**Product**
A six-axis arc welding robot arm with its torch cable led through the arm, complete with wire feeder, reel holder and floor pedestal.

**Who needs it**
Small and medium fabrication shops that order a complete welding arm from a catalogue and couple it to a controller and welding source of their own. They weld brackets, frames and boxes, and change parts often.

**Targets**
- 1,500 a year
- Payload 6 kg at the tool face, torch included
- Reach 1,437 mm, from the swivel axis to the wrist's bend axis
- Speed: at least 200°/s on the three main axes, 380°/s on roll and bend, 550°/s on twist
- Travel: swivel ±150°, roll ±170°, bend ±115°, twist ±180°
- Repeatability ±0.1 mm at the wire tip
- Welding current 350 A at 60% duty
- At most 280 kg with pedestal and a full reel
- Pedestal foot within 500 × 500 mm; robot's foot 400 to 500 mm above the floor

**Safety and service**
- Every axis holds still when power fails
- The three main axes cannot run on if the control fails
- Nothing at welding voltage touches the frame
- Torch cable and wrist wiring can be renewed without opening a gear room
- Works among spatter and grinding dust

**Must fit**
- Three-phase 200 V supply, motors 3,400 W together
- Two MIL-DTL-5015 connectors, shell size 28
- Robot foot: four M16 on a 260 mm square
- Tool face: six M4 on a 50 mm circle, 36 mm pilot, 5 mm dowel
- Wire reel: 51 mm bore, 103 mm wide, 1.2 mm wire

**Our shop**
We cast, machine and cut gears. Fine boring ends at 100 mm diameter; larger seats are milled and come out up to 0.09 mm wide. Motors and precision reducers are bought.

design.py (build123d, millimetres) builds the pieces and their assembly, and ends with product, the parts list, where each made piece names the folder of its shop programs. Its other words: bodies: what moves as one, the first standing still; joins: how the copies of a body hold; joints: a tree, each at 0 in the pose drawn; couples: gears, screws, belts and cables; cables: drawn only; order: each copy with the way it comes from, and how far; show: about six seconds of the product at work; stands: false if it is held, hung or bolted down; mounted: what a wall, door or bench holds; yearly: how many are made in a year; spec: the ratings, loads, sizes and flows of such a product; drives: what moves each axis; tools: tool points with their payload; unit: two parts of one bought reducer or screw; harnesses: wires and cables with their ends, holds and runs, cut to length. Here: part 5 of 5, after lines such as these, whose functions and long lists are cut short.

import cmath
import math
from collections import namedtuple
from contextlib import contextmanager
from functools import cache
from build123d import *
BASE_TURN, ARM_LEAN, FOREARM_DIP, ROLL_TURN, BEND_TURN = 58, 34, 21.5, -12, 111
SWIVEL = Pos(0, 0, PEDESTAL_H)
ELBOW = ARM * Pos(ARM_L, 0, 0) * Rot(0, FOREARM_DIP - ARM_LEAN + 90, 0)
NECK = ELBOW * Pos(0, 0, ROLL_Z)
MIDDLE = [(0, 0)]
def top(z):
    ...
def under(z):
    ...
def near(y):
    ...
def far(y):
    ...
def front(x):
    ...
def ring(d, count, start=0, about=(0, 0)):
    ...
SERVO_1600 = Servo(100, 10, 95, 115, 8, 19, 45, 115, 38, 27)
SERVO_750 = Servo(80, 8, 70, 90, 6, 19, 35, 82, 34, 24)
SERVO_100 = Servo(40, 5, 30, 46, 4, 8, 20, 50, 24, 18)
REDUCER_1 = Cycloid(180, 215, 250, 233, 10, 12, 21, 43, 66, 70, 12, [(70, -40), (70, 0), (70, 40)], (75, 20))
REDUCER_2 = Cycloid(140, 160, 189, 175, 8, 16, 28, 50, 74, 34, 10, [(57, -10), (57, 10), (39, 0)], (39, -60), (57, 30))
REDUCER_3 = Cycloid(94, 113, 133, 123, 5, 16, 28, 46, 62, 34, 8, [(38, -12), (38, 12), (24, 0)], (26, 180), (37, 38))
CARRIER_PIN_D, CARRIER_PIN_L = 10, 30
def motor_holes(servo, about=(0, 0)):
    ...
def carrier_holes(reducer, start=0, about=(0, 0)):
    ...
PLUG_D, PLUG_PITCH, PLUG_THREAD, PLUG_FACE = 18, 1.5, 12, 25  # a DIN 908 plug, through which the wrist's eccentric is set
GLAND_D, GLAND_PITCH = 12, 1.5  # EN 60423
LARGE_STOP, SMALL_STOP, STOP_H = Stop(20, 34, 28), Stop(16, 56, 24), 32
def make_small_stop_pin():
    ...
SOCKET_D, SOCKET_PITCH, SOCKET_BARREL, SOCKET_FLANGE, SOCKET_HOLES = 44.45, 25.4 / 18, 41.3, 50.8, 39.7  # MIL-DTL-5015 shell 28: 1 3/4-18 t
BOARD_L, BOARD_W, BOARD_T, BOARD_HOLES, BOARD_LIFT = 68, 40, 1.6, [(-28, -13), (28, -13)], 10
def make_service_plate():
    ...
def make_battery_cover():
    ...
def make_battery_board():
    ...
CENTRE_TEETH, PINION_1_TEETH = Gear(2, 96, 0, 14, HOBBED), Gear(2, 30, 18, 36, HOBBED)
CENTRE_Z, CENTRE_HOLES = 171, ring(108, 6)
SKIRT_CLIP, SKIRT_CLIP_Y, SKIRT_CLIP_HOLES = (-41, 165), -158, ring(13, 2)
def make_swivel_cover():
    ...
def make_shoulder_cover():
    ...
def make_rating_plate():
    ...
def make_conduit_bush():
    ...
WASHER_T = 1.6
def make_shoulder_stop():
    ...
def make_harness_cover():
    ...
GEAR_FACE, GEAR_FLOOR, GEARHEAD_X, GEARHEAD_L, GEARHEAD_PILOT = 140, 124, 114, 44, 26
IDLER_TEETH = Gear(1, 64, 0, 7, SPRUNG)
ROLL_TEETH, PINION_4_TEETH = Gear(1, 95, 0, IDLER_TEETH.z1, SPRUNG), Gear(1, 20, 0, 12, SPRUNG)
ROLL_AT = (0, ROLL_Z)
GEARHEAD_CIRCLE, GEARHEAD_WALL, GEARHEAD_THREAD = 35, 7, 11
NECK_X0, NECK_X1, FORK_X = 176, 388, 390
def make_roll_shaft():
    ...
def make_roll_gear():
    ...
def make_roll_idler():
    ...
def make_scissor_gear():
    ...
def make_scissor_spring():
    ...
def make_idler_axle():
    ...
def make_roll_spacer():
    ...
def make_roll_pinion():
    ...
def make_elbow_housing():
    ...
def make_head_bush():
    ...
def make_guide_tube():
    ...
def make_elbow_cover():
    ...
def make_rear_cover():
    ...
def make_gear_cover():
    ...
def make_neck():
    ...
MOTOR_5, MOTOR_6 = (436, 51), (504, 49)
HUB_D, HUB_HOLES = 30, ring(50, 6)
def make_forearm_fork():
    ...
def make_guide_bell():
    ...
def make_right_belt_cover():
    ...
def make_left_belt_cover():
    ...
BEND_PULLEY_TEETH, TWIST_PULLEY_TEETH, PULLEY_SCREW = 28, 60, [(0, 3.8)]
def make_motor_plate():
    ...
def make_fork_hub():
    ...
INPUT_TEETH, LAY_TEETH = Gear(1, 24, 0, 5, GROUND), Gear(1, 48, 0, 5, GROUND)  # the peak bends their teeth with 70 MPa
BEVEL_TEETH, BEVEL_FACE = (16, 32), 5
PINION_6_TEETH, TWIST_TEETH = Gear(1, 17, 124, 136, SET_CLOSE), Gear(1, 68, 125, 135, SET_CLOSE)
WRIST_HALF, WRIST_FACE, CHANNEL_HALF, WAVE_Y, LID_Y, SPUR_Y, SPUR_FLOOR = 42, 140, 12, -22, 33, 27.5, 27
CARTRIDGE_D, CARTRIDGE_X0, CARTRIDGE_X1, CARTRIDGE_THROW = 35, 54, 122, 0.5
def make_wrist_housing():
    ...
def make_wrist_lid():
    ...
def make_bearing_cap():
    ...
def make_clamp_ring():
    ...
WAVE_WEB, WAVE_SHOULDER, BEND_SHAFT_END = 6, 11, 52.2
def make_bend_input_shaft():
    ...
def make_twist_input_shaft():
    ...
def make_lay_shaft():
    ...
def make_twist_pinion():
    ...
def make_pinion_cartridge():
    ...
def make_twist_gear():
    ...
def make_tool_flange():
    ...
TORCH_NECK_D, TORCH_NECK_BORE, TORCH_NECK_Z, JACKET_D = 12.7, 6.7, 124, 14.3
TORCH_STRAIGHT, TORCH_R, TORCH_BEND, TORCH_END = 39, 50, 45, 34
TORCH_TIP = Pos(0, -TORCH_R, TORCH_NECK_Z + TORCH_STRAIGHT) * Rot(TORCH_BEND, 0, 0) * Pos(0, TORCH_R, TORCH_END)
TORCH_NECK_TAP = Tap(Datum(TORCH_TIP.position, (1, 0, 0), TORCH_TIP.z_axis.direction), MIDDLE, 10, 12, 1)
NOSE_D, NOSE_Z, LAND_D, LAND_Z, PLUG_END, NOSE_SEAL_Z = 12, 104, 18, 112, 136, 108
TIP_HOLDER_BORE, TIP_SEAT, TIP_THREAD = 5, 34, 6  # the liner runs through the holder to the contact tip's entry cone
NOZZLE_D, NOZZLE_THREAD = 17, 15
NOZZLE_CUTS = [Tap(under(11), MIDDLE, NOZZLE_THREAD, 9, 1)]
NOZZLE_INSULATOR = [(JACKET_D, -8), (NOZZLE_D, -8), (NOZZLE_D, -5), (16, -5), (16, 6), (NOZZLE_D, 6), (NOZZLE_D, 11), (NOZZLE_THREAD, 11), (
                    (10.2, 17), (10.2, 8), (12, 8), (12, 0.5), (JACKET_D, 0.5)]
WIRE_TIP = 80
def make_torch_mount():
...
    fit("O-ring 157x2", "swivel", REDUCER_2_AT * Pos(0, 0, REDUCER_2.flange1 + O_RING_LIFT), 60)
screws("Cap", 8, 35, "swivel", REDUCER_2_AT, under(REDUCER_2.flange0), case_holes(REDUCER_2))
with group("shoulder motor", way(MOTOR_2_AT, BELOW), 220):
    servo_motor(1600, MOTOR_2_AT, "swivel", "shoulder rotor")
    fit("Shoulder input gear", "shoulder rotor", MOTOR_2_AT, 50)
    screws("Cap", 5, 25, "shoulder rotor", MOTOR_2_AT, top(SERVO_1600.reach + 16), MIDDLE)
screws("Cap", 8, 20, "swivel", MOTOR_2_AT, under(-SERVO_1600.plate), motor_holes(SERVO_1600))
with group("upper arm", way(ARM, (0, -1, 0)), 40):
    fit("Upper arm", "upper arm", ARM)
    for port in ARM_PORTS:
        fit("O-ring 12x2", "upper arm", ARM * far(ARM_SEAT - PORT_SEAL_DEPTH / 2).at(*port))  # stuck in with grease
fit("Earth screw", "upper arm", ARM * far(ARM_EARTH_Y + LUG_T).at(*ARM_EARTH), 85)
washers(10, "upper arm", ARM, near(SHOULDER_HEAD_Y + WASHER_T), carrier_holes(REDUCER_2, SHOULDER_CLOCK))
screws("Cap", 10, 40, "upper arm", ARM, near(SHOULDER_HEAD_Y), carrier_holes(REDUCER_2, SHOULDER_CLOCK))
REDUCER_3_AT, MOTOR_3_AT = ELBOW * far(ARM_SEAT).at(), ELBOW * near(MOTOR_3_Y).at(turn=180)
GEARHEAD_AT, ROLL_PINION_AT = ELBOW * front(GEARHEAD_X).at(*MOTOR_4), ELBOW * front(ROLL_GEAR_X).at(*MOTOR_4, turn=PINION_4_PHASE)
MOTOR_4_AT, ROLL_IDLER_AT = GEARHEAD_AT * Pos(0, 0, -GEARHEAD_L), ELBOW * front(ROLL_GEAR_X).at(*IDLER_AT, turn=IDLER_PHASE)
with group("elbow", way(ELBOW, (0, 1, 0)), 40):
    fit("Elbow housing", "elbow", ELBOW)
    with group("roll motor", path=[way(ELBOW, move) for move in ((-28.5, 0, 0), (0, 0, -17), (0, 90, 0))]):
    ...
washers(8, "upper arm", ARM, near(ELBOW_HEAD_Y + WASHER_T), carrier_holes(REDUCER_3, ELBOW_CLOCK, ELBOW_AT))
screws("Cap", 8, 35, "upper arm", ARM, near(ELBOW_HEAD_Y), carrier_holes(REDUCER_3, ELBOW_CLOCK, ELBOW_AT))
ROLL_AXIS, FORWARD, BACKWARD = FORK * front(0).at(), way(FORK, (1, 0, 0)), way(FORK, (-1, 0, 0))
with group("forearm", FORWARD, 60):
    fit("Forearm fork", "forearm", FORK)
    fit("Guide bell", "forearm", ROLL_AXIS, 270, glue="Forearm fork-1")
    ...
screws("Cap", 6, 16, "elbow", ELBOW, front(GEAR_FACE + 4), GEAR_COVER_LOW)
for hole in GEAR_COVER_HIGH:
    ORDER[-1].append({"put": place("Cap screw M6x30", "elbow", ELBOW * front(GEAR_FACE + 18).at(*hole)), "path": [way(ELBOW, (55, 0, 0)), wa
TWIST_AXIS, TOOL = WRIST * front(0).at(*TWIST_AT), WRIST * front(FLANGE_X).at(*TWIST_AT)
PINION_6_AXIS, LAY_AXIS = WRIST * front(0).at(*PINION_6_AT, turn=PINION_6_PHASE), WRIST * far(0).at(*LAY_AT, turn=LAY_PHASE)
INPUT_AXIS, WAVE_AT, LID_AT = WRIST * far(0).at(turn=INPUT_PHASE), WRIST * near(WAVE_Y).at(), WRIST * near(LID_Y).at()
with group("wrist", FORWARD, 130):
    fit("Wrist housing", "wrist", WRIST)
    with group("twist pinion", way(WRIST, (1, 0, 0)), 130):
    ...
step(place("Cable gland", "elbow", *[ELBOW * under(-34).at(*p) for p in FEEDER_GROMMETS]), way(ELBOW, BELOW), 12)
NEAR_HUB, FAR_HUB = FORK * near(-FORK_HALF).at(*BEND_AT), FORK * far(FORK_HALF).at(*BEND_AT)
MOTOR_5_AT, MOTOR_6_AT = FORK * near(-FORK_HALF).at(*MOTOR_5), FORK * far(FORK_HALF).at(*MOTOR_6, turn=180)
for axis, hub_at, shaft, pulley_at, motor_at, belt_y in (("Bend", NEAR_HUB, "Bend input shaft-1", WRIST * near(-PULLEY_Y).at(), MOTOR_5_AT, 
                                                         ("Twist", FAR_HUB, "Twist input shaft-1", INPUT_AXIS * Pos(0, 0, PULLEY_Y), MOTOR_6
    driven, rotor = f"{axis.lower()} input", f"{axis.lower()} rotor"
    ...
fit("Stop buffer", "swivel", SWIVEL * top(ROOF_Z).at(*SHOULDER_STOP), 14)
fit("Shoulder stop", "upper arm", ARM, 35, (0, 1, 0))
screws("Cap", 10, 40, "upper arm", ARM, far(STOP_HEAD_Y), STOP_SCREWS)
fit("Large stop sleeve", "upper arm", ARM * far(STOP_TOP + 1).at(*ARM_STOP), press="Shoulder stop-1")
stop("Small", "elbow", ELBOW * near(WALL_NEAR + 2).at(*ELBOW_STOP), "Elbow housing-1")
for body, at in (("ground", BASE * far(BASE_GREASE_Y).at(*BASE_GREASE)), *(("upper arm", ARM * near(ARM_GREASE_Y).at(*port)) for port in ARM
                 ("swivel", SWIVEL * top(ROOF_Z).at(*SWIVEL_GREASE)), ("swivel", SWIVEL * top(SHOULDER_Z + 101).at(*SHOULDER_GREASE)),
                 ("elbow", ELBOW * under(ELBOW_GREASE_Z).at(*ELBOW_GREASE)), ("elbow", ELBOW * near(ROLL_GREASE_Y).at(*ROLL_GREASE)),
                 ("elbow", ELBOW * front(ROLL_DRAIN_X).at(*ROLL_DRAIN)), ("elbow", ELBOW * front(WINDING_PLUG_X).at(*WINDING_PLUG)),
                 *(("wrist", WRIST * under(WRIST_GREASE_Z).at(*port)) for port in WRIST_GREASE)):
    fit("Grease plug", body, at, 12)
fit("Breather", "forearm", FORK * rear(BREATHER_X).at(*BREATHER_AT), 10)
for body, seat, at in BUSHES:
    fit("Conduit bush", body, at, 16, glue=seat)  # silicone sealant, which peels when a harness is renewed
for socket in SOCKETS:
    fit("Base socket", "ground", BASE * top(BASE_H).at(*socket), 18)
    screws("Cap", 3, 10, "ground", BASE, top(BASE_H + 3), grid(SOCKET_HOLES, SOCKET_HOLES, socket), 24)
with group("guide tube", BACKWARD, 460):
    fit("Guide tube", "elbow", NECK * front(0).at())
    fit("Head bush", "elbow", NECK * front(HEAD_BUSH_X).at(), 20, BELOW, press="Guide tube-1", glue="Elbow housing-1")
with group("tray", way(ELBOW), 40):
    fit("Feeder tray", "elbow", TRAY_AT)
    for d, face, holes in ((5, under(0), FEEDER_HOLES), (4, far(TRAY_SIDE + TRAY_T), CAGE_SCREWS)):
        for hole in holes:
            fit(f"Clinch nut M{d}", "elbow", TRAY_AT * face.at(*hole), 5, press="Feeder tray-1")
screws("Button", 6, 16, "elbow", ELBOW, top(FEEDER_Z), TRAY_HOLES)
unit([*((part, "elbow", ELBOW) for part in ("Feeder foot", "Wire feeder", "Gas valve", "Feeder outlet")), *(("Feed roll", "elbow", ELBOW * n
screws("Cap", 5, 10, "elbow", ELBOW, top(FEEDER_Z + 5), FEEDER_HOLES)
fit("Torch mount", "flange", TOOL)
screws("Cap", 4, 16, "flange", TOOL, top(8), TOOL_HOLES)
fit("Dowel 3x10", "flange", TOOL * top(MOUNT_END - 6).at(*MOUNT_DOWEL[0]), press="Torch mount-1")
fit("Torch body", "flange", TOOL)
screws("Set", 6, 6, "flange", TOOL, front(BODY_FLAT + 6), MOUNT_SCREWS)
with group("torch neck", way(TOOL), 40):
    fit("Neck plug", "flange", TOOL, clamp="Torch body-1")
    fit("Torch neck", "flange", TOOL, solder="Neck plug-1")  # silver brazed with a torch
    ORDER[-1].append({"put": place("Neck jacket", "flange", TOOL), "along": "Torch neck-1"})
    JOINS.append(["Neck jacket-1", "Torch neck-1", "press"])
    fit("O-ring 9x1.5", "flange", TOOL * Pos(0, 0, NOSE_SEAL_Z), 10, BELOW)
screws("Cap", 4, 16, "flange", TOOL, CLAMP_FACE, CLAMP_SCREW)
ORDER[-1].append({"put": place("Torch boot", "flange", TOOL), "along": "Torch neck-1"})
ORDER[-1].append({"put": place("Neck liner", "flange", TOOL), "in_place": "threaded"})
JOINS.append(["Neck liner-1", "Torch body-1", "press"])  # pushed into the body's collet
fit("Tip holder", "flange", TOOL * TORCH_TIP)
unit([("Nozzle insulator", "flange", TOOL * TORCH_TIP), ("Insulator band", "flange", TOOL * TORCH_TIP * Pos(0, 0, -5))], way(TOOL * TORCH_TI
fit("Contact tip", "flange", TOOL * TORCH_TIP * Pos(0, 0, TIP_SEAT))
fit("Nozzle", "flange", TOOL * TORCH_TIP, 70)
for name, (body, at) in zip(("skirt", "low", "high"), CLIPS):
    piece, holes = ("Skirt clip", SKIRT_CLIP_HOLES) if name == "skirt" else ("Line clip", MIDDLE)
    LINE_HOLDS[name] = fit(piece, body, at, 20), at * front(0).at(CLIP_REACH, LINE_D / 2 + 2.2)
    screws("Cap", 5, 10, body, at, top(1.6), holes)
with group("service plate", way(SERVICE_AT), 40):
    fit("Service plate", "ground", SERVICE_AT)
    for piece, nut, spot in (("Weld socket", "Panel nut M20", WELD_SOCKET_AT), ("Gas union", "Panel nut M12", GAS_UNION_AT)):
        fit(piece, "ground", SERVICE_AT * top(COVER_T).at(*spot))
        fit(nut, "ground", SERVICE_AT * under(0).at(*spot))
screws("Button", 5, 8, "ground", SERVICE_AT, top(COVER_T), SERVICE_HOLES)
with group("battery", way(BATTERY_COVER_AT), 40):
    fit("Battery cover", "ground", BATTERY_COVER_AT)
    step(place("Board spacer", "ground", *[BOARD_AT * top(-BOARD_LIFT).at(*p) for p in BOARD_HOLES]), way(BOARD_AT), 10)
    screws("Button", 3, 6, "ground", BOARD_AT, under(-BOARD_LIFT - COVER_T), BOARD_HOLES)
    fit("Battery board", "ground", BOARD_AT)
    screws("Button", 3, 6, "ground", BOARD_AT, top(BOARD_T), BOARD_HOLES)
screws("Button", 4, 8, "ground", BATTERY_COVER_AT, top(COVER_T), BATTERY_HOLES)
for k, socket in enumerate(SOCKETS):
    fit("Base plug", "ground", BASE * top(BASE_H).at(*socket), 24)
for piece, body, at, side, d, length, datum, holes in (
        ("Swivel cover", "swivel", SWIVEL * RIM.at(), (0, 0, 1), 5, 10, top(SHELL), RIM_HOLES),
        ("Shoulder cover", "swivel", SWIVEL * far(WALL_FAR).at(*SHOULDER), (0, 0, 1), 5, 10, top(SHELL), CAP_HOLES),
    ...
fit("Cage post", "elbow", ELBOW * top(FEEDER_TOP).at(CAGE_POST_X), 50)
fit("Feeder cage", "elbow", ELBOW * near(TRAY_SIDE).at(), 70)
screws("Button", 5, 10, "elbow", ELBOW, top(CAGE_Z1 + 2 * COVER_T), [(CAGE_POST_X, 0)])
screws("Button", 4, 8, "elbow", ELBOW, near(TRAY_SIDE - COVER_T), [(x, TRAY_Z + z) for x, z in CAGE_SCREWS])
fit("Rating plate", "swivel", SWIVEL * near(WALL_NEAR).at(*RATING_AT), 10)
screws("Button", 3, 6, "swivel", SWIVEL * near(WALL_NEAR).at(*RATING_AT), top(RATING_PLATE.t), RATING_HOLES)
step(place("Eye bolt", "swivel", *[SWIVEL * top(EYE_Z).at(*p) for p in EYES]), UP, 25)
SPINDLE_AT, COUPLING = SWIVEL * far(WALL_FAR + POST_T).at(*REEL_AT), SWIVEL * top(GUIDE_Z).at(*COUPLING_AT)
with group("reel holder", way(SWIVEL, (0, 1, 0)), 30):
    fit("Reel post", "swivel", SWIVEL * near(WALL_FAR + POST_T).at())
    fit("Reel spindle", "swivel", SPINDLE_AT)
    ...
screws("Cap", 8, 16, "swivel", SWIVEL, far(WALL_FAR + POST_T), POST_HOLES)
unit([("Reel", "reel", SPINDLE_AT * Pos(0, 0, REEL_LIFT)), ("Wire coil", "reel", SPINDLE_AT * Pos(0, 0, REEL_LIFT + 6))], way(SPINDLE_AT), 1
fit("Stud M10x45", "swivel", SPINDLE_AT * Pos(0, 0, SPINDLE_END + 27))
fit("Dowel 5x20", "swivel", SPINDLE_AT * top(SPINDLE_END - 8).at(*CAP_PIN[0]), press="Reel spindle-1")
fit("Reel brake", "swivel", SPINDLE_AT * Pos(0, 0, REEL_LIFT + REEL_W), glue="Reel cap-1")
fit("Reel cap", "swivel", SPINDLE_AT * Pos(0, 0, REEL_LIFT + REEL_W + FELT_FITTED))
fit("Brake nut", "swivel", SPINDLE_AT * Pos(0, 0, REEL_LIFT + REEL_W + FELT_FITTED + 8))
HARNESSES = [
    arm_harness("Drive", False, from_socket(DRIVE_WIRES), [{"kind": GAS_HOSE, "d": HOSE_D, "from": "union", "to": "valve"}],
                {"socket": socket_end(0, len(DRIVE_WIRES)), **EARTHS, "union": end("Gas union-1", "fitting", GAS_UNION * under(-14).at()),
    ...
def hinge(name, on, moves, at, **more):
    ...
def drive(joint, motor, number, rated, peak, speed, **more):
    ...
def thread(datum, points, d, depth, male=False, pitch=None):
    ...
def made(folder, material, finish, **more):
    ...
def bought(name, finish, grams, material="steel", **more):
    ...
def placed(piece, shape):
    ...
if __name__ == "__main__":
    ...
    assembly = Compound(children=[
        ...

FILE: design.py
        *placed("Dowel 10x30", make_dowel(CARRIER_PIN_D, CARRIER_PIN_L)),  # Dowel 10x30
        *placed("Hardened washer M10", make_ring(10.5, 18, WASHER_T)),  # Hardened washer M10
        *placed("Hardened washer M8", make_ring(8.4, 15, WASHER_T)),  # Hardened washer M8
        *placed("Elbow housing", make_elbow_housing()),  # Elbow housing
        *placed("Roll gearbox case", make_gearhead_case()),  # Roll gearbox case
        *placed("Roll gearbox output", make_gearhead_output()),  # Roll gearbox output
        *placed("Roll gearbox input", make_ring(8, 12, 17)),  # Roll gearbox input
        *placed("Motor 100 W stator", make_stator(SERVO_100)),  # Motor 100 W stator
        *placed("Motor 100 W brake", make_brake(SERVO_100)),  # Motor 100 W brake
        *placed("Motor 100 W encoder", make_encoder(SERVO_100)),  # Motor 100 W encoder
        *placed("Motor 100 W rotor", make_rotor(SERVO_100)),  # Motor 100 W rotor
        *placed("Cap screw M4x12", make_cap_screw(4, 12)),  # Cap screw M4x12
        *placed("Roll pinion", make_roll_pinion()),  # Roll pinion
        *placed("Set screw M3x3", make_set_screw(3, 3)),  # Set screw M3x3
        *placed("Cap screw M3x12", make_cap_screw(3, 12)),  # Cap screw M3x12
        *placed("Cap screw M3x50", make_cap_screw(3, 50)),  # Cap screw M3x50
        *placed("Elbow reducer case", make_reducer_case(REDUCER_3)),  # Elbow reducer case
        *placed("Elbow reducer carrier", make_reducer_carrier(REDUCER_3)),  # Elbow reducer carrier
        *placed("O-ring 110x2", make_o_ring(110, 2)),  # O-ring 110x2
        *placed("O-ring 12x2", make_o_ring(12, 2)),  # O-ring 12x2
        *placed("Cap screw M5x30", make_cap_screw(5, 30)),  # Cap screw M5x30
        *placed("Elbow input gear", make_input_gear(SERVO_750)),  # Elbow input gear
        *placed("Cap screw M6x20", make_cap_screw(6, 20)),  # Cap screw M6x20
        *placed("Lip seal 55x68x8", make_lip_seal(55, 68, 8)),  # Lip seal 55x68x8
        *placed("Roll idler", make_roll_idler()),  # Roll idler
        *placed("Scissor gear", make_scissor_gear()),  # Scissor gear
        *placed("Scissor spring", make_scissor_spring()),  # Scissor spring
        *placed("Bearing 3201 inner ring", make_inner_ring("3201")),  # Bearing 3201 inner ring
        *placed("Bearing 3201 outer ring", make_outer_ring("3201")),  # Bearing 3201 outer ring
        *placed("Idler axle", make_idler_axle()),  # Idler axle
        *placed("Idler spacer", make_ring(12.1, 17, 4)),  # Idler spacer
        *placed("Circlip", make_circlip()),  # Circlip
        *placed("Cap screw M5x40", make_cap_screw(5, 40)),  # Cap screw M5x40
        *placed("Forearm fork", make_forearm_fork()),  # Forearm fork
        *placed("Dowel 5x12", make_dowel(5, 12)),  # Dowel 5x12
        *placed("Dowel 5x8", make_dowel(5, 8)),  # Dowel 5x8
        *placed("Roll shaft", make_roll_shaft()),  # Roll shaft
        *placed("Cap screw M5x20", make_cap_screw(5, 20)),  # Cap screw M5x20
        *placed("Neck", make_neck()),  # Neck
        *placed("Roll spacer", make_roll_spacer()),  # Roll spacer
        *placed("Bearing 6812 inner ring", make_inner_ring("6812")),  # Bearing 6812 inner ring
        *placed("Bearing 6812 outer ring", make_outer_ring("6812")),  # Bearing 6812 outer ring
        *placed("Lip seal 65x80x8", make_lip_seal(65, 80, 8)),  # Lip seal 65x80x8
        *placed("Roll key", make_roll_key()),  # Roll key
        *placed("Gear cover", make_gear_cover()),  # Gear cover
        *placed("Roll gear", make_roll_gear()),  # Roll gear
        *placed("Lock nut", make_lock_nut()),  # Lock nut
        *placed("Locking screw", make_set_screw(5, 8)),  # Locking screw
        *placed("Setting plug", make_socketed([*shank(PLUG_D, PLUG_THREAD), (23, 0), (23, 4), (0, 4)], 8, 7.5)),  # Setting plug
        *placed("Cap screw M6x30", make_cap_screw(6, 30)),  # Cap screw M6x30
        *placed("Wrist housing", make_wrist_housing()),  # Wrist housing
        *placed("Pinion cartridge", make_pinion_cartridge()),  # Pinion cartridge
        *placed("Bearing 698 inner ring", make_inner_ring("698")),  # Bearing 698 inner ring
        *placed("Bearing 698 outer ring", make_outer_ring("698")),  # Bearing 698 outer ring
        *placed("Twist pinion", make_twist_pinion()),  # Twist pinion
        *placed("Bevel wheel", make_bevel(*BEVEL_TEETH[::-1], 8.02)),  # Bevel wheel
        *placed("Spring pin 3x12", make_spring_pin(3, 12)),  # Spring pin 3x12
        *placed("Set screw M6x12", make_set_screw(6, 12)),  # Set screw M6x12
        *placed("Lay shaft", make_lay_shaft()),  # Lay shaft
        *placed("Bearing 626 inner ring", make_inner_ring("626")),  # Bearing 626 inner ring
        *placed("Bearing 626 outer ring", make_outer_ring("626")),  # Bearing 626 outer ring
        *placed("Bearing 686 inner ring", make_inner_ring("686")),  # Bearing 686 inner ring
        *placed("Bearing 686 outer ring", make_outer_ring("686")),  # Bearing 686 outer ring
        *placed("Bevel pinion", make_bevel(*BEVEL_TEETH, 6)),  # Bevel pinion
        *placed("Spring pin 2x12", make_spring_pin(2, 12)),  # Spring pin 2x12
        *placed("Wrist lid", make_wrist_lid()),  # Wrist lid
        *placed("Bearing 6806 inner ring", make_inner_ring("6806")),  # Bearing 6806 inner ring
        *placed("Bearing 6806 outer ring", make_outer_ring("6806")),  # Bearing 6806 outer ring
        *placed("Lip seal 35x47x7", make_lip_seal(35, 47, 7)),  # Lip seal 35x47x7
        *placed("Lip seal 30x37x4", make_lip_seal(30, 37, 4)),  # Lip seal 30x37x4
        *placed("Lip seal 8x14x4", make_lip_seal(8, 14, 4)),  # Lip seal 8x14x4
        *placed("Twist gear", make_twist_gear()),  # Twist gear
        *placed("Clamp ring", make_clamp_ring()),  # Clamp ring
        *placed("Bearing RA6008 inner ring", make_inner_ring("RA6008")),  # Bearing RA6008 inner ring
        *placed("Bearing RA6008 outer ring", make_outer_ring("RA6008")),  # Bearing RA6008 outer ring
        *placed("Tool flange", make_tool_flange()),  # Tool flange
        *placed("Bearing cap", make_bearing_cap()),  # Bearing cap
        *placed("Lip seal 65x72x4", make_lip_seal(65, 72, 4)),  # Lip seal 65x72x4
        *placed("Bend reducer flexspline", make_wave_case()),  # Bend reducer flexspline
        *placed("Bend reducer circular spline", make_wave_ring()),  # Bend reducer circular spline
        *placed("Bend wave generator", make_wave_generator()),  # Bend wave generator
        *placed("Fork hub", make_fork_hub()),  # Fork hub
        *placed("Bearing 688 inner ring", make_inner_ring("688")),  # Bearing 688 inner ring
        *placed("Bearing 688 outer ring", make_outer_ring("688")),  # Bearing 688 outer ring
        *placed("Bend input shaft", make_bend_input_shaft()),  # Bend input shaft
        *placed("Cap screw M4x25", make_cap_screw(4, 25)),  # Cap screw M4x25
        *placed("Bend pulley", make_pulley(BEND_PULLEY_TEETH)),  # Bend pulley
        *placed("Set screw M3x5", make_set_screw(3, 5)),  # Set screw M3x5
        *placed("Motor plate", make_motor_plate()),  # Motor plate
        *placed("Clinch nut M4", make_clinch_nut(4)),  # Clinch nut M4
        *placed("Motor pulley", make_motor_pulley()),  # Motor pulley
        *placed("Cap screw M3x10", make_cap_screw(3, 10)),  # Cap screw M3x10
        *placed("Bend belt", make_belt(MOTOR_5, BEND_PULLEY_TEETH)),  # Bend belt
        *placed("Twist input shaft", make_twist_input_shaft()),  # Twist input shaft
        *placed("Twist pulley", make_pulley(TWIST_PULLEY_TEETH)),  # Twist pulley
        *placed("Twist belt", make_belt(MOTOR_6, TWIST_PULLEY_TEETH)),  # Twist belt
        *placed("Conduit bush", make_conduit_bush()),  # Conduit bush
        *placed("Guide tube", make_guide_tube()),  # Guide tube
        *placed("Guide bell", make_guide_bell()),  # Guide bell
        *placed("Head bush", make_head_bush()),  # Head bush
        *placed("Small stop pin", make_small_stop_pin()),  # Small stop pin
        *placed("Shoulder stop", make_shoulder_stop()),  # Shoulder stop
        *placed("Small stop sleeve", make_stop_sleeve(SMALL_STOP)),  # Small stop sleeve
        *placed("Grease plug", make_socketed([*shank(10, 8), (14, 0), (14, 3), (0, 3)], 5, 5)),  # Grease plug
        *placed("Breather", make_breather()),  # Breather
        *placed("Feeder tray", make_feeder_tray()),  # Feeder tray
        *placed("Clinch nut M5", make_clinch_nut(5)),  # Clinch nut M5
        *placed("Button screw M6x16", make_button_screw(6, 16)),  # Button screw M6x16
        *placed("Wire feeder", make_wire_feeder()),  # Wire feeder
        *placed("Feeder foot", make_feeder_foot()),  # Feeder foot
        *placed("Gas valve", make_gas_valve()),  # Gas valve
        *placed("Feeder outlet", make_feeder_outlet()),  # Feeder outlet
        *placed("Feed roll", make_feed_roll()),  # Feed roll
        *placed("Cap screw M5x10", make_cap_screw(5, 10)),  # Cap screw M5x10
        *placed("Cable gland", make_gland()),  # Cable gland
        *placed("Torch mount", make_torch_mount()),  # Torch mount
        *placed("Cap screw M4x16", make_cap_screw(4, 16)),  # Cap screw M4x16
        *placed("Torch body", make_torch_body()),  # Torch body
        *placed("Dowel 3x10", make_dowel(3, 10)),  # Dowel 3x10
        *placed("Set screw M6x6", make_set_screw(6, 6)),  # Set screw M6x6
        *placed("Torch neck", make_torch_neck()),  # Torch neck
        *placed("Neck plug", make_neck_plug()),  # Neck plug
        *placed("Neck jacket", neck_tube(JACKET_D, TORCH_NECK_D, PLUG_END, TORCH_END)),  # Neck jacket
        *placed("O-ring 9x1.5", make_o_ring(9, 1.5)),  # O-ring 9x1.5
        *placed("Torch boot", make_torch_boot()),  # Torch boot
        *placed("Neck liner", neck_tube(LINER_D, WIRE_WAY, LINER_Z, TORCH_END + TIP_SEAT - TIP_THREAD)),  # Neck liner
        *placed("Tip holder", make_tip_holder()),  # Tip holder
        *placed("Nozzle insulator", make_spun(NOZZLE_INSULATOR)),  # Nozzle insulator
        *placed("Insulator band", make_ring(16, NOZZLE_D, 11)),  # Insulator band
        *placed("Contact tip", make_spun([(1.3, 2 - TIP_THREAD), (3.2, -TIP_THREAD), (6, -TIP_THREAD), (6, 0), (8, 0), (8, 24), (5, 32), (1.3, 32)])),  # Contact tip
        *placed("Nozzle", make_nozzle()),  # Nozzle
        *placed("Line clip", make_line_clip(MIDDLE)),  # Line clip
        *placed("Skirt clip", make_line_clip(SKIRT_CLIP_HOLES)),  # Skirt clip
        *placed("Service plate", make_service_plate()),  # Service plate
        *placed("Weld socket", make_weld_socket()),  # Weld socket
        *placed("Panel nut M20", make_panel_nut(20, 26, 5)),  # Panel nut M20
        *placed("Gas union", make_gas_union()),  # Gas union
        *placed("Panel nut M12", make_panel_nut(12, 17, 4)),  # Panel nut M12
        *placed("Button screw M5x8", make_button_screw(5, 8)),  # Button screw M5x8
        *placed("Battery cover", make_battery_cover()),  # Battery cover
        *placed("Board spacer", make_board_spacer()),  # Board spacer
        *placed("Button screw M3x6", make_button_screw(3, 6)),  # Button screw M3x6
        *placed("Battery board", make_battery_board()),  # Battery board
        *placed("Button screw M4x8", make_button_screw(4, 8)),  # Button screw M4x8
        *placed("Base plug", make_base_plug()),  # Base plug
        *placed("Swivel cover", make_swivel_cover()),  # Swivel cover
        *placed("Button screw M5x10", make_button_screw(5, 10)),  # Button screw M5x10
        *placed("Shoulder cover", make_shoulder_cover()),  # Shoulder cover
        *placed("Harness cover", make_harness_cover()),  # Harness cover
        *placed("Button screw M4x10", make_button_screw(4, 10)),  # Button screw M4x10
        *placed("Elbow cover", make_elbow_cover()),  # Elbow cover
        *placed("Rear cover", make_rear_cover()),  # Rear cover
        *placed("Right belt cover", make_right_belt_cover()),  # Right belt cover
        *placed("Left belt cover", make_left_belt_cover()),  # Left belt cover
        *placed("Cage post", make_cage_post()),  # Cage post
        *placed("Feeder cage", make_feeder_cage()),  # Feeder cage
        *placed("Rating plate", make_rating_plate()),  # Rating plate
        *placed("Eye bolt", make_eye_bolt()),  # Eye bolt
        *placed("Reel post", make_reel_post()),  # Reel post
        *placed("Reel spindle", make_reel_spindle()),  # Reel spindle
        *placed("Button screw M8x20", make_button_screw(8, 20)),  # Button screw M8x20
        *placed("Guide arm", make_guide_arm()),  # Guide arm
        *placed("Nut M6", make_panel_nut(6, 10, 5.2)),  # Nut M6
        *placed("Wire straightener", make_straightener()),  # Wire straightener
        *placed("Straightener stem", make_straightener_stem()),  # Straightener stem
        *placed("Conduit coupling", make_conduit_coupling()),  # Conduit coupling
        *placed("Conduit ferrule", make_ring(4, 10.8, 25)),  # Conduit ferrule
        *placed("Set screw M5x12", make_set_screw(5, 12)),  # Set screw M5x12
        *placed("Cap screw M8x16", make_cap_screw(8, 16)),  # Cap screw M8x16
        *placed("Reel", make_reel()),  # Reel
        *placed("Wire coil", make_ring(150, 190, REEL_W - 12)),  # Wire coil
        *placed("Stud M10x45", make_spun([*shank(10, 45), (0, 0)])),  # Stud M10x45
        *placed("Dowel 5x20", make_dowel(5, 20)),  # Dowel 5x20
        *placed("Reel brake", make_reel_brake()),  # Reel brake
        *placed("Reel cap", make_reel_cap()),  # Reel cap
        *placed("Brake nut", make_hexagonal([(10, 0), (15, 0), (15, 10), (12.8, 11.4), (10, 11.4)], 16, 0, 8.4)),  # Brake nut
    ])

LIGHT, DARK, GREEN, BEIGE = "#c2c4c9 paint", "#474b55 paint", "#14995e paint", "#b0afaa paint"
FEEDER = "four-roll wire feeder 24 V 65 W on an insulating foot, with encoder, gas valve, and a torch outlet for current, gas and two switch contacts"
STRAIGHTENER = "three-roll wire straightener on an insulated M12 stem"
SWIVEL_POSE, ELBOW_POSE = 180 - BASE_TURN, FOREARM_DIP - ARM_LEAN
# The wire conduit is 1,360 long
WIRE_CONDUIT = [((-70, 272, 733), (-1, 0.9, 0.5)), ((-137, 330, 746), (-1.1, 0.8, -0.1)), ((-232, 410, 679), (-0.1, 0.4, -1)), ((-184, 414, 616), (1, -0.4, 0)), ((-57, 287, 680), (0.8, -0.7, 0.7))]
CONDUIT_START, CONDUIT_END = ["swivel", point(SWIVEL * Pos(-38, 238, 706)), [-0.45, 0, 1]], ["elbow", point(ELBOW * Pos(-262, 0, 168)), way(ELBOW, (1, 0, 0.6))]

product = {
    "name": "Six-axis arc welding robot, 6 kg, 1437 mm reach",
    "yearly": 1500,
    "pieces": {  # the A356 castings are heat treated to T6 before they are machined
        "Floor plate": made("floor_plate", "mild steel S235", GREEN),
        "Column": made("column", "mild steel S235", GREEN),
        "Top plate": made("top_plate", "mild steel S235", GREEN),
        "Base": made("base", "cast iron", DARK),
        "Dust ring": made("dust_ring", "mild steel S235", DARK),
        "Swivel body": made("swivel_body", "ductile iron", DARK),
        "Centre gear": made("centre_gear", "alloy steel 42CrMo4", "steel"),
        "Cable sleeve": made("cable_sleeve", "steel C45", "steel"),
        "Large stop pin": made("large_stop_pin", "structural steel S355", "blackened steel"),
        "Swivel pinion": made("swivel_pinion", "alloy steel 42CrMo4", "steel"),
        "Upper arm": made("upper_arm", "aluminium A356", LIGHT),
        "Elbow housing": made("elbow_housing", "aluminium A356", LIGHT),
        "Small stop pin": made("small_stop_pin", "structural steel S355", LIGHT),
        "Shoulder stop": made("shoulder_stop", "structural steel S355", "blackened steel"),
        "Roll pinion": made("roll_pinion", "alloy steel 42CrMo4", "steel"),
        "Roll idler": made("roll_idler", "alloy steel 42CrMo4", "steel"),
        "Scissor gear": made("scissor_gear", "alloy steel 42CrMo4", "steel"),
        "Scissor spring": made("scissor_spring", "spring steel", "steel"),
        "Idler axle": made("idler_axle", "steel C45", "steel"),
        "Forearm fork": made("forearm_fork", "aluminium A356", LIGHT),
        "Roll shaft": made("roll_shaft", "alloy steel 42CrMo4", "steel"),
        "Neck": made("neck", "aluminium A356", LIGHT),
        "Roll spacer": made("roll_spacer", "steel C45", "steel"),
        "Gear cover": made("gear_cover", "aluminium A356", LIGHT),
        "Roll gear": made("roll_gear", "alloy steel 42CrMo4", "steel"),
        "Wrist housing": made("wrist_housing", "aluminium A356", LIGHT),
        "Pinion cartridge": made("pinion_cartridge", "aluminium 6061-T6", "aluminium"),
        "Twist pinion": made("twist_pinion", "alloy steel 42CrMo4", "steel"),
        "Lay shaft": made("lay_shaft", "alloy steel 42CrMo4", "steel"),
        "Wrist lid": made("wrist_lid", "aluminium 6061-T6", LIGHT),
        "Twist gear": made("twist_gear", "alloy steel 42CrMo4", "steel"),
        "Clamp ring": made("clamp_ring", "steel C45", "steel"),
        "Tool flange": made("tool_flange", "steel C45", "steel"),
        "Bearing cap": made("bearing_cap", "aluminium 6061-T6", LIGHT),
        "Fork hub": made("fork_hub", "steel C45", "steel"),
        "Bend input shaft": made("bend_input_shaft", "alloy steel 42CrMo4", "steel"),
        "Motor plate": made("motor_plate", "mild steel S235", "zinc steel"),
        "Twist input shaft": made("twist_input_shaft", "alloy steel 42CrMo4", "steel"),
        "Conduit bush": made("conduit_bush", "rubber NBR", "black rubber"),
        "Guide tube": made("guide_tube", "PTFE", "white plastic"),
        "Guide bell": made("guide_bell", "phenolic laminate", "black plastic"),
        "Head bush": made("head_bush", "silicone", "black rubber"),
        "Feeder tray": made("feeder_tray", "mild steel S235", BEIGE),
        "Torch mount": made("torch_mount", "aluminium 6061-T6", "aluminium"),
        "Torch neck": made("torch_neck", "copper", "copper", threads=thread(*TORCH_NECK_TAP[:4], pitch=1)),
        "Neck plug": made("neck_plug", "brass C360", "brass"),
        "Torch boot": made("torch_boot", "rubber EPDM", "#26272b rubber"),
        "Tip holder": made("tip_holder", "copper", "copper", threads=thread(under(-10), MIDDLE, 10, 8, True, 1) + thread(top(8), MIDDLE, 12, 8, True, 1)),
        "Nozzle": made("nozzle", "copper", "nickel", threads=thread(*NOZZLE_CUTS[0][:4], pitch=1)),
        "Service plate": made("service_plate", "steel DC01", DARK),
        "Battery cover": made("battery_cover", "steel DC01", DARK),
        "Battery board": made("battery_board", "FR4", "green plastic"),
        "Swivel cover": made("swivel_cover", "ABS", "#4b505b plastic"),
        "Shoulder cover": made("shoulder_cover", "ABS", "#4b505b plastic"),
        "Harness cover": made("harness_cover", "ABS", "#c2c4c9 plastic"),
        "Elbow cover": made("elbow_cover", "ABS", "#c2c4c9 plastic"),
        "Rear cover": made("rear_cover", "steel DC01", LIGHT),
        "Right belt cover": made("right_belt_cover", "ABS", "#c2c4c9 plastic"),
        "Left belt cover": made("left_belt_cover", "ABS", "#c2c4c9 plastic"),
        "Feeder cage": made("feeder_cage", "mild steel S235", BEIGE),
        "Rating plate": made("rating_plate", "aluminium 5052-H32", "aluminium"),
        "Reel post": made("reel_post", "mild steel S235", DARK),
        "Reel spindle": made("reel_spindle", "aluminium 6061-T6", "aluminium"),
        "Guide arm": made("guide_arm", "mild steel S235", DARK),
        "Conduit coupling": made("conduit_coupling", "acetal (POM)", "#33363d plastic"),
        "Reel brake": made("reel_brake", "felt", "grey felt"),
        "Reel cap": made("reel_cap", "aluminium 6061-T6", "aluminium"),
        "Lip seal 65x85x10": bought("radial shaft seal 65x85x10 NBR", "black rubber", 38, "rubber NBR"),
        "Bearing 6816 inner ring": bought("ball bearing 6816 80x100x10", "steel", 52),
        "Bearing 6816 outer ring": bought("ball bearing 6816 80x100x10", "steel", 98),
        "Swivel reducer case": bought("hollow cycloidal reducer 100C, 36.75:1, 980 N m, with main bearings", "blackened steel", 6500),
        "Swivel reducer carrier": bought("hollow cycloidal reducer 100C, 36.75:1, 980 N m, with main bearings", "steel", 10500, threads=thread(under(0), carrier_holes(REDUCER_1), 12, 26)),
        "Swivel reducer input": bought("hollow cycloidal reducer 100C, 36.75:1, 980 N m, with main bearings", "steel", 950, threads=thread(top(0), CENTRE_HOLES, 6, 11)),
        "Tie post 80": bought("hexagon spacer M5 x 80, male", "zinc steel", 35, threads=thread(top(0), MIDDLE, 5, 6, True)),
        "Stop buffer": bought("urethane stop buffer 24 x 32 on M8 steel core", "black plastic", 55, threads=thread(top(0), MIDDLE, 8, 12, True)),
        "Large stop sleeve": bought("urethane sleeve 20 x 28 x 32, 90 Shore A", "black plastic", 12, "polyurethane rubber"),
        "Earth screw": bought("earthing screw M5 x 8 with toothed head", "zinc steel", 2, threads=thread(top(0), MIDDLE, 5, 8, True)),
        "Base socket": bought("flange receptacle MIL-DTL-5015 28A51, 43 size 16 contacts, each with a key position of its own", "aluminium", 85, "aluminium", threads=thread(top(22), MIDDLE, SOCKET_D, 16, True, SOCKET_PITCH)),
        "Motor 750 W stator": bought("AC servo motor 200 V 750 W 2.4 N m with 24 V brake and absolute encoder", "black paint", 1700),
        "Motor 750 W brake": bought("AC servo motor 200 V 750 W 2.4 N m with 24 V brake and absolute encoder", "dark grey paint", 650),
        "Motor 750 W encoder": bought("AC servo motor 200 V 750 W 2.4 N m with 24 V brake and absolute encoder", "black plastic", 120),
        "Motor 750 W rotor": bought("AC servo motor 200 V 750 W 2.4 N m with 24 V brake and absolute encoder", "steel", 650, threads=thread(top(SERVO_750.reach), MIDDLE, 5, 14)),
        "End washer": bought("shaft end washer 5.3 x 25 x 2", "zinc steel", 7),
        "Feed-through": bought("insulated power feed-through 350 A with angled boot and moulded-in leads", "#3a3b40 plastic", 260, "PA6"),
        "Shoulder reducer case": bought("cycloidal reducer 80N, 129:1, 784 N m, with main bearings", "blackened steel", 3000),
        "Shoulder reducer carrier": bought("cycloidal reducer 80N, 129:1, 784 N m, with main bearings", "steel", 6300, threads=thread(under(0), carrier_holes(REDUCER_2), 10, 22)),
        "Motor 1600 W stator": bought("AC servo motor 200 V 1600 W 5.1 N m with 24 V brake and absolute encoder", "black paint", 3400),
        "Motor 1600 W brake": bought("AC servo motor 200 V 1600 W 5.1 N m with 24 V brake and absolute encoder", "dark grey paint", 1000),
        "Motor 1600 W encoder": bought("AC servo motor 200 V 1600 W 5.1 N m with 24 V brake and absolute encoder", "black plastic", 180),
        "Motor 1600 W rotor": bought("AC servo motor 200 V 1600 W 5.1 N m with 24 V brake and absolute encoder", "steel", 1300, threads=thread(top(SERVO_1600.reach), MIDDLE, 5, 14)),
        "Shoulder input gear": bought("cycloidal reducer 80N, 129:1, 784 N m, with main bearings", "steel", 210),
        "Hardened washer M10": bought("small washer ISO 7092 10, 300 HV", LIGHT, 2.1),
        "Hardened washer M8": bought("small washer ISO 7092 8, 300 HV", LIGHT, 1.5),
        "Roll gearbox case": bought("sealed precision planetary gearbox 40, 15:1, 3 arcmin", "blackened steel", 300, threads=thread(top(0), ring(GEARHEAD_CIRCLE, 4, 45), 4, GEARHEAD_THREAD) + thread(under(-GEARHEAD_L), motor_holes(SERVO_100), 4, 9)),
        "Roll gearbox output": bought("sealed precision planetary gearbox 40, 15:1, 3 arcmin", "steel", 65),
        "Roll gearbox input": bought("sealed precision planetary gearbox 40, 15:1, 3 arcmin", "steel", 10),
        "Motor 100 W stator": bought("AC servo motor 200 V 100 W 0.32 N m with 24 V brake and absolute encoder", "black paint", 330),
        "Motor 100 W brake": bought("AC servo motor 200 V 100 W 0.32 N m with 24 V brake and absolute encoder", "dark grey paint", 170),
        "Motor 100 W encoder": bought("AC servo motor 200 V 100 W 0.32 N m with 24 V brake and absolute encoder", "black plastic", 50),
        "Motor 100 W rotor": bought("AC servo motor 200 V 100 W 0.32 N m with 24 V brake and absolute encoder", "steel", 110),
        "Elbow reducer case": bought("cycloidal reducer 25N, 126:1, 245 N m, with main bearings", "blackened steel", 1400),
        "Elbow reducer carrier": bought("cycloidal reducer 25N, 126:1, 245 N m, with main bearings", "steel", 2400, threads=thread(under(0), carrier_holes(REDUCER_3), 8, 17)),
        "Elbow input gear": bought("cycloidal reducer 25N, 126:1, 245 N m, with main bearings", "steel", 170),
        "Lip seal 55x68x8": bought("radial shaft seal 55x68x8 NBR", "black rubber", 16, "rubber NBR"),
        "Bearing 3201 inner ring": bought("double row angular contact ball bearing 3201 12x32x15.9", "steel", 19),
        "Bearing 3201 outer ring": bought("double row angular contact ball bearing 3201 12x32x15.9", "steel", 32),
        "Idler spacer": bought("ground spacer ring 12 x 17 x 4", "steel", 3.5),
        "Circlip": bought("circlip DIN 471 40 x 1.75", "blackened steel", 6, "spring steel", flexible=True),
        "Bearing 6812 inner ring": bought("ball bearing 6812 60x78x10", "steel", 37),
        "Bearing 6812 outer ring": bought("ball bearing 6812 60x78x10", "steel", 68),
        "Lip seal 65x80x8": bought("radial shaft seal 65x80x8 NBR", "black rubber", 22, "rubber NBR"),
        "Roll key": bought("parallel key 8 x 5 x 28", "steel", 8),
        "Lock nut": bought("slotted lock nut M60 x 2, tapped for two locking screws", "blackened steel", 170, threads=thread(top(11), MIDDLE, 60, 11, False, 2) + [t for lock in NUT_LOCKS for t in thread(lock, MIDDLE, 5, 10)]),
        "Locking screw": bought("brass-tipped set screw M5 x 8", "blackened steel", 0.8, threads=thread(top(0), MIDDLE, 5, 8, True)),
        "Setting plug": bought("screw plug DIN 908 M18 x 1.5", LIGHT, 32, threads=thread(top(0), MIDDLE, PLUG_D, PLUG_THREAD, True, PLUG_PITCH)),
        "Bevel wheel": bought("case-hardened and ground bevel gear module 1, 32 teeth, bore 8 with pin hole", "steel", 28),
        "Spring pin 3x12": bought("slotted spring pin ISO 8752 3 x 12", "blackened steel", 0.4, "spring steel"),
        "Bevel pinion": bought("case-hardened and ground bevel gear module 1, 16 teeth, bore 6 with pin hole", "steel", 9),
        "Spring pin 2x12": bought("slotted spring pin ISO 8752 2 x 12", "blackened steel", 0.2, "spring steel"),
        "Bearing 6806 inner ring": bought("ball bearing 6806 30x42x7", "steel", 8),
        "Bearing 6806 outer ring": bought("ball bearing 6806 30x42x7", "steel", 16),
        "Lip seal 35x47x7": bought("radial shaft seal 35x47x7 NBR", "black rubber", 9, "rubber NBR"),
        "Lip seal 30x37x4": bought("radial shaft seal 30x37x4 NBR", "black rubber", 3, "rubber NBR"),
        "Lip seal 8x14x4": bought("radial shaft seal 8x14x4 NBR", "black rubber", 1, "rubber NBR"),
        "Bearing RA6008 inner ring": bought("crossed roller bearing RA6008 60x76x8", "steel", 31),
        "Bearing RA6008 outer ring": bought("crossed roller bearing RA6008 60x76x8", "steel", 58),
        "Lip seal 65x72x4": bought("radial shaft seal 65x72x4 NBR", "black rubber", 5, "rubber NBR"),
        "Bend reducer flexspline": bought("strain wave reducer 17, 50:1, with crossed roller bearing", "steel", 230),
        "Bend reducer circular spline": bought("strain wave reducer 17, 50:1, with crossed roller bearing", "steel", 210, threads=thread(top(WAVE_L), HUB_HOLES, 4, 11)),
        "Bend wave generator": bought("strain wave reducer 17, 50:1, with crossed roller bearing", "steel", 90, threads=thread(top(WAVE_WEB), MIDDLE, 3, WAVE_WEB - 2)),
        "Bend pulley": bought("timing pulley 3M, 28 teeth, bore 8", "aluminium", 13, "aluminium", threads=thread(front(9), PULLEY_SCREW, 3, 5) + thread(far(9), PULLEY_SCREW, 3, 5)),
        "Motor pulley": bought("flanged timing pulley 3M, 20 teeth, bore 8", "aluminium", 9, "aluminium", threads=thread(front(8.5), [(0, 2.8)], 3, 4.8)),
        "Bend belt": bought("timing belt 597-3M-6", "black rubber", 9, "rubber"),
        "Twist pulley": bought("timing pulley 3M, 60 teeth, bore 8", "aluminium", 57, "aluminium", threads=thread(front(9), PULLEY_SCREW, 3, 5) + thread(far(9), PULLEY_SCREW, 3, 5)),
        "Twist belt": bought("timing belt 513-3M-6", "black rubber", 8, "rubber"),
        "Small stop sleeve": bought("urethane sleeve 16 x 24 x 32, 90 Shore A, grey", "#c2c4c9 plastic", 10, "polyurethane rubber"),
        "Grease plug": bought("screw plug M10 with hexagon socket", "zinc steel", 7, threads=thread(top(0), MIDDLE, 10, 8, True)),
        "Breather": bought("breather vent M8", LIGHT, 14, "aluminium", threads=thread(top(0), MIDDLE, 8, 8, True)),
        "Wire feeder": bought(FEEDER, "black plastic", 2520, "aluminium", threads=thread(near(10), FEED_ROLLS, 6, 11) + thread(front(OUTLET_X0), [ROLL_AT], 12, 15) + thread(top(FEEDER_TOP), [(CAGE_POST_X, 0)], 5, 8)),
        "Feeder foot": bought(FEEDER, "black plastic", 110, "PA6-GF30"),
        "Gas valve": bought(FEEDER, "black plastic", 120, "brass"),
        "Feeder outlet": bought(FEEDER, "brass", 220, "brass", threads=thread(front(OUTLET_X0), [ROLL_AT], 12, OUTLET_STUD, True)),
        "Feed roll": bought(FEEDER, "steel", 30, threads=thread(top(0), MIDDLE, 6, 10, True)),
        "Cable gland": bought("conduit gland M12 x 1.5 for 7.5 mm", "black plastic", 5, "PA6", threads=thread(top(0), MIDDLE, GLAND_D, 8, True, GLAND_PITCH)),
        "Torch body": bought("insulated torch body 350 A with keyed neck clamp, collision switch and rotating cable connection", "black plastic", 380, "brass", threads=thread(far(-0.5), CLAMP_SCREW, 4, 11)),
        "Neck jacket": bought("silicone and glass insulating sleeve 12.7 x 0.8, 250 C", "black rubber", 5, "silicone"),
        "Neck liner": bought("coiled steel neck liner 4.2 x 1.8", "steel", 8, flexible=True),
        "Nozzle insulator": bought("threaded nozzle insulator with brass band, glass-bonded mica, 400 C", "#8d8c8a plastic", 5, "ceramic", threads=thread(top(8), MIDDLE, 12, 7.5, False, 1) + thread(top(17), MIDDLE, NOZZLE_THREAD, 6, True, 1)),
        "Insulator band": bought("threaded nozzle insulator with brass band, glass-bonded mica, 400 C", "brass", 2.4, "brass"),
        "Contact tip": bought("contact tip M6 for 1.2 mm wire", "copper", 13, "copper", threads=thread(top(0), MIDDLE, 6, 6, True)),
        "Line clip": bought("cushioned P-clip 14", "zinc steel", 10),
        "Skirt clip": bought("cushioned P-clip 14 with two-hole foot", "zinc steel", 14),
        "Weld socket": bought("insulated welding panel socket 350 A with screw terminal for 70 mm2", "black plastic", 110, "brass", threads=thread(top(0), MIDDLE, 20, 12, True, 1.5)),
        "Panel nut M20": bought("panel nut M20 x 1.5", "brass", 11, "brass", threads=thread(top(5), MIDDLE, 20, 5, False, 1.5)),
        "Gas union": bought("bulkhead hose union M12", "brass", 30, "brass", threads=thread(top(0), MIDDLE, 12, 14, True, 1)),
        "Panel nut M12": bought("panel nut M12 x 1", "brass", 5, "brass", threads=thread(top(4), MIDDLE, 12, 4, False, 1)),
        "Board spacer": bought("hexagon spacer M3 x 10, female", "brass", 2, "brass", threads=thread(top(BOARD_LIFT), MIDDLE, 3, BOARD_LIFT)),
        "Base plug": bought("angled plug MIL-DTL-5015 28A51", "aluminium", 260, "aluminium", threads=thread(top(22), MIDDLE, SOCKET_D, 13, False, SOCKET_PITCH)),
        "Cage post": bought("standoff insulator 1 kV, 30 high, M5 stud and bush", "black plastic", 14, "PBT-GF30", threads=thread(top(0), MIDDLE, 5, 6, True) + thread(top(CAGE_POST_L), MIDDLE, 5, 10)),
        "Eye bolt": bought("lifting eye bolt DIN 580 M10", "zinc steel", 110, threads=thread(top(0), MIDDLE, 10, 17, True)),
        "Wire straightener": bought(STRAIGHTENER, "zinc steel", 245, threads=thread(top(12 - STEM_L), MIDDLE, 8, 12, True)),
        "Straightener stem": bought(STRAIGHTENER, "light grey plastic", 15, "PA6-GF30", threads=thread(top(17), MIDDLE, 12, 17, True) + thread(under(-STEM_L), MIDDLE, 8, 14)),
        "Conduit ferrule": bought("end ferrule of the wire conduit", "brass", 17, "brass"),
        "Reel": bought("reel of 1.2 mm welding wire", "white plastic", 700, "PS"),
        "Wire coil": bought("reel of 1.2 mm welding wire", "copper", 6000),
        "Bearing 626 inner ring": {"bought": "BEARING 626"},
        "Bearing 626 outer ring": {"bought": "BEARING 626"},
        "Bearing 686 inner ring": {"bought": "BEARING 686"},
        "Bearing 686 outer ring": {"bought": "BEARING 686"},
        "Bearing 688 inner ring": {"bought": "BEARING 688"},  # the sealed kind, 688-2RS, 5 wide
        "Bearing 688 outer ring": {"bought": "BEARING 688"},
        "Bearing 698 inner ring": {"bought": "BEARING 698"},
        "Bearing 698 outer ring": {"bought": "BEARING 698"},
        "Brake nut": {"bought": "ISO7040 M10"},
        "Button screw M3x6": {"bought": "ISO7380 M3x6"},
        "Button screw M4x10": {"bought": "ISO7380 M4x10", "finish": LIGHT},
        "Button screw M4x8": {"bought": "ISO7380 M4x8"},
        "Button screw M5x10": {"bought": "ISO7380 M5x10"},
        "Button screw M5x8": {"bought": "ISO7380 M5x8"},
        "Button screw M6x16": {"bought": "ISO7380 M6x16"},
        "Button screw M8x20": {"bought": "ISO7380 M8x20"},
        "Cap screw M10x40": {"bought": "ISO4762 M10x40", "finish": LIGHT},
        "Cap screw M12x35": {"bought": "ISO4762 M12x35"},
        "Cap screw M16x45": {"bought": "ISO4762 M16x45", "finish": "zinc steel"},
        "Cap screw M3x10": {"bought": "ISO4762 M3x10"},

        "Cap screw M3x12": {"bought": "ISO4762 M3x12"},
        "Cap screw M3x50": {"bought": "ISO4762 M3x50"},
        "Cap screw M4x10": {"bought": "ISO4762 M4x10"},
        "Cap screw M4x12": {"bought": "ISO4762 M4x12"},
        "Cap screw M4x16": {"bought": "ISO4762 M4x16"},
        "Cap screw M4x25": {"bought": "ISO4762 M4x25"},
        "Cap screw M5x10": {"bought": "ISO4762 M5x10"},
        "Cap screw M5x12": {"bought": "ISO4762 M5x12"},
        "Cap screw M5x20": {"bought": "ISO4762 M5x20"},
        "Cap screw M5x25": {"bought": "ISO4762 M5x25"},
        "Cap screw M5x30": {"bought": "ISO4762 M5x30"},
        "Cap screw M5x40": {"bought": "ISO4762 M5x40"},
        "Cap screw M6x16": {"bought": "ISO4762 M6x16"},
        "Cap screw M6x20": {"bought": "ISO4762 M6x20"},
        "Cap screw M6x30": {"bought": "ISO4762 M6x30"},
        "Cap screw M8x16": {"bought": "ISO4762 M8x16"},
        "Cap screw M8x20": {"bought": "ISO4762 M8x20"},
        "Cap screw M8x35": {"bought": "ISO4762 M8x35", "finish": LIGHT},
        "Clinch nut M4": {"bought": "CLINCH M4"},
        "Clinch nut M5": {"bought": "CLINCH M5"},
        "Dowel 10x30": {"bought": "ISO2338 10x30"},
        "Dowel 3x10": {"bought": "ISO2338 3x10"},
        "Dowel 5x12": {"bought": "ISO2338 5x12"},
        "Dowel 5x8": {"bought": "ISO2338 5x8"},
        "Dowel 5x20": {"bought": "ISO2338 5x20"},
        "Flat screw M5x16": {"bought": "ISO10642 M5x16"},
        "Nut M6": {"bought": "ISO4032 M6"},
        "O-ring 110x2": {"bought": "ORING 110x2"},
        "O-ring 12x2": {"bought": "ORING 12x2"},
        "O-ring 157x2": {"bought": "ORING 157x2"},
        "O-ring 212x2": {"bought": "ORING 212x2"},
        "O-ring 67x2": {"bought": "ORING 67x2"},
        "O-ring 9x1.5": {"bought": "ORING 9x1.5"},
        "Set screw M3x3": {"bought": "ISO4026 M3x3"},
        "Set screw M3x5": {"bought": "ISO4026 M3x5"},
        "Set screw M5x12": {"bought": "ISO4026 M5x12"},
        "Set screw M6x12": {"bought": "ISO4026 M6x12"},
        "Set screw M6x6": {"bought": "ISO4026 M6x6"},
        "Stud M10x45": {"bought": "ROD M10x45"},
        "Washer M16": {"bought": "ISO7089 M16"},
    },
    "bodies": BODIES,
    "joins": JOINS,
    "joints": [
        # Ranges are the controller's. Stops stand just past both ends of swivel, shoulder and elbow.
        hinge("swivel", "ground", "swivel", REDUCER_1_AT, range=[-170 - SWIVEL_POSE, 170 - SWIVEL_POSE]),
        hinge("shoulder", "swivel", "upper arm", REDUCER_2_AT, range=[-90 - ARM_LEAN, 155 - ARM_LEAN]),
        hinge("elbow", "upper arm", "elbow", REDUCER_3_AT, range=[-180 - ELBOW_POSE, 85 - ELBOW_POSE]),
        hinge("roll", "elbow", "forearm", ROLL_AXIS * Pos(0, 0, FORK_X), range=[-190 - ROLL_TURN, 190 - ROLL_TURN]),
        hinge("bend", "forearm", "wrist", INPUT_AXIS, range=[-130 - BEND_TURN, 130 - BEND_TURN]),
        hinge("twist", "wrist", "flange", TOOL, range=[-200, 200]),
        hinge("centre gear", "swivel", "centre gear", SWIVEL * Pos(0, 0, CENTRE_Z)),
        hinge("swivel rotor", "swivel", "swivel rotor", MOTOR_1_AT),
        hinge("shoulder rotor", "swivel", "shoulder rotor", MOTOR_2_AT),
        hinge("elbow rotor", "elbow", "elbow rotor", MOTOR_3_AT),
        hinge("roll idler", "elbow", "roll idler", ROLL_IDLER_AT),
        hinge("roll pinion", "elbow", "roll pinion", GEARHEAD_AT),
        hinge("roll rotor", "elbow", "roll rotor", MOTOR_4_AT),
        hinge("bend input", "forearm", "bend input", NEAR_HUB),
        hinge("bend rotor", "forearm", "bend rotor", MOTOR_5_AT),
        hinge("twist pinion", "wrist", "twist pinion", PINION_6_AXIS * Pos(0, 0, CARTRIDGE_X1)),
        hinge("lay shaft", "wrist", "lay shaft", LAY_AXIS * Pos(0, 0, SPUR_Y)),
        hinge("twist input", "wrist", "twist input", FAR_HUB),
        hinge("twist rotor", "forearm", "twist rotor", MOTOR_6_AT),
        hinge("reel", "swivel", "reel", SPINDLE_AT, holds_by=["Reel brake-1", "Reel-1"]),
    ],
    "couples": [
        {"follows": "centre gear", "drive": "swivel", "ratio": -36.75, "between": ["Swivel reducer input-1", "Swivel reducer carrier-1"], "unit": True},
        {"follows": "swivel rotor", "drive": "centre gear", "ratio": CENTRE_TEETH.teeth / PINION_1_TEETH.teeth, "between": ["Swivel pinion-1", "Centre gear-1"]},
        {"follows": "shoulder rotor", "drive": "shoulder", "ratio": -129, "between": ["Shoulder input gear-1", "Shoulder reducer carrier-1"], "unit": True},
        {"follows": "elbow rotor", "drive": "elbow", "ratio": 126, "between": ["Elbow input gear-1", "Elbow reducer carrier-1"], "unit": True},
        {"follows": "roll idler", "drive": "roll", "ratio": -ROLL_TEETH.teeth / IDLER_TEETH.teeth, "between": ["Roll idler-1", "Roll gear-1"]},
        {"follows": "roll pinion", "drive": "roll idler", "ratio": -IDLER_TEETH.teeth / PINION_4_TEETH.teeth, "between": ["Roll pinion-1", "Roll idler-1"]},
        {"follows": "roll rotor", "drive": "roll pinion", "ratio": 15, "between": ["Roll gearbox input-1", "Roll gearbox output-1"], "unit": True},
        {"follows": "bend input", "drive": "bend", "ratio": 50, "between": ["Bend wave generator-1", "Bend reducer flexspline-1"], "unit": True},
        {"follows": "bend rotor", "drive": "bend input", "between": ["Motor pulley-1", "Bend pulley-1"], "belt": "Bend belt-1"},
        {"follows": "twist pinion", "drive": "twist", "ratio": -TWIST_TEETH.teeth / PINION_6_TEETH.teeth, "between": ["Twist pinion-1", "Twist gear-1"]},
        {"follows": "lay shaft", "drive": "twist pinion", "ratio": -BEVEL_TEETH[1] / BEVEL_TEETH[0], "between": ["Bevel pinion-1", "Bevel wheel-1"]},
        {"follows": "twist input", "drive": "lay shaft", "ratio": -LAY_TEETH.teeth / INPUT_TEETH.teeth, "between": ["Twist input shaft-1", "Lay shaft-1"]},
        {"follows": "twist rotor", "drive": "twist input", "between": ["Motor pulley-2", "Twist pulley-1"], "belt": "Twist belt-1"},
    ],
    # Motor torque x ratio x 0.8, at 117.6, 129, 126, 71.25, 70 and 48 to 1. The controller caps the elbow and the bend at their reducers' limits,
    # and the twist at 24 N m, which bends the bevel teeth with 330 MPa. Top speeds take 4,400 to 5,050 rpm.
    "drives": [drive("swivel", 750, 1, 225, 670, 225), drive("shoulder", 1600, 1, 525, 1570, 225), drive("elbow", 750, 2, 240, 612, 225),
               drive("roll", 100, 1, 18, 54, 425), drive("bend", 100, 2, 16, 34, 425), drive("twist", 100, 3, 12, 24, 629, **{"with": "bend"})],
    "tools": [{"on": "Tool flange-1", "at": point(TOOL), "payload_kg": 6}],
    "harnesses": HARNESSES,
    "cables": [  # the red conduit with a black sleeve at each end, and the welding wire where it is bare
        {"d": 1.2, "finish": "copper", "through": [["swivel", point(SWIVEL * Pos(REEL_AT[0] + 96, COUPLING_AT[1], REEL_AT[1])), UP], ["swivel", point(COUPLING * Pos(0, 0, -40)), UP]]},
        {"d": 1.2, "finish": "copper", "through": [["flange", point(TOOL * TORCH_TIP * Pos(0, 0, z)), way(TOOL * TORCH_TIP)] for z in (WIRE_TIP - 14, WIRE_TIP)]},
        {"d": 14, "finish": "black rubber", "through": [["swivel", point(COUPLING * Pos(0, 0, 80)), UP], CONDUIT_START]},
        {"d": 11, "finish": "#d8201c plastic", "through": [CONDUIT_START, *(["swivel", point(SWIVEL * Pos(p)), list(heading)] for p, heading in WIRE_CONDUIT), CONDUIT_END]},
        {"d": 14, "finish": "black rubber", "through": [CONDUIT_END, ["elbow", point(NECK * Pos(FEEDER_BACK, 0, 0)), way(ELBOW, (1, 0, 0))]]},
    ],
    "order": ORDER[0],
    "show": [
        {"move": {"swivel": -35, "shoulder": -14, "elbow": 6, "roll": 12, "bend": -60}, "seconds": 1.2},
        {"move": {"swivel": -25, "shoulder": 4, "elbow": 22, "roll": 42, "bend": -90, "twist": -40}, "seconds": 1},
        {"move": {"swivel": 10, "shoulder": 2, "elbow": 25, "roll": -18, "bend": -90, "twist": 40}, "seconds": 2, "steady": True},
        {"move": {"swivel": 12, "shoulder": -8, "elbow": 40, "roll": -30, "bend": -45, "twist": 170}, "seconds": 1.2},
        {"move": {"swivel": 0, "shoulder": 0, "elbow": 0, "roll": 0, "bend": 0, "twist": 0}, "seconds": 1.2},
    ],
    "stands": False,
    "mounted": ["Floor plate-1"],
    "spec": {"grams": 252000, "volts": 200, "watts": 3400, "mates": [["Base-1", "holes 260"], ["Tool flange-1", "PCD 50"]],
             "flows": [{"of": "shielding gas", "bar": 0.1, "in": point(TOOL * Pos(0, 0, BODY_Z + 3)), "out": point(TOOL * TORCH_TIP * Pos(5, 0, 62))}]},
}
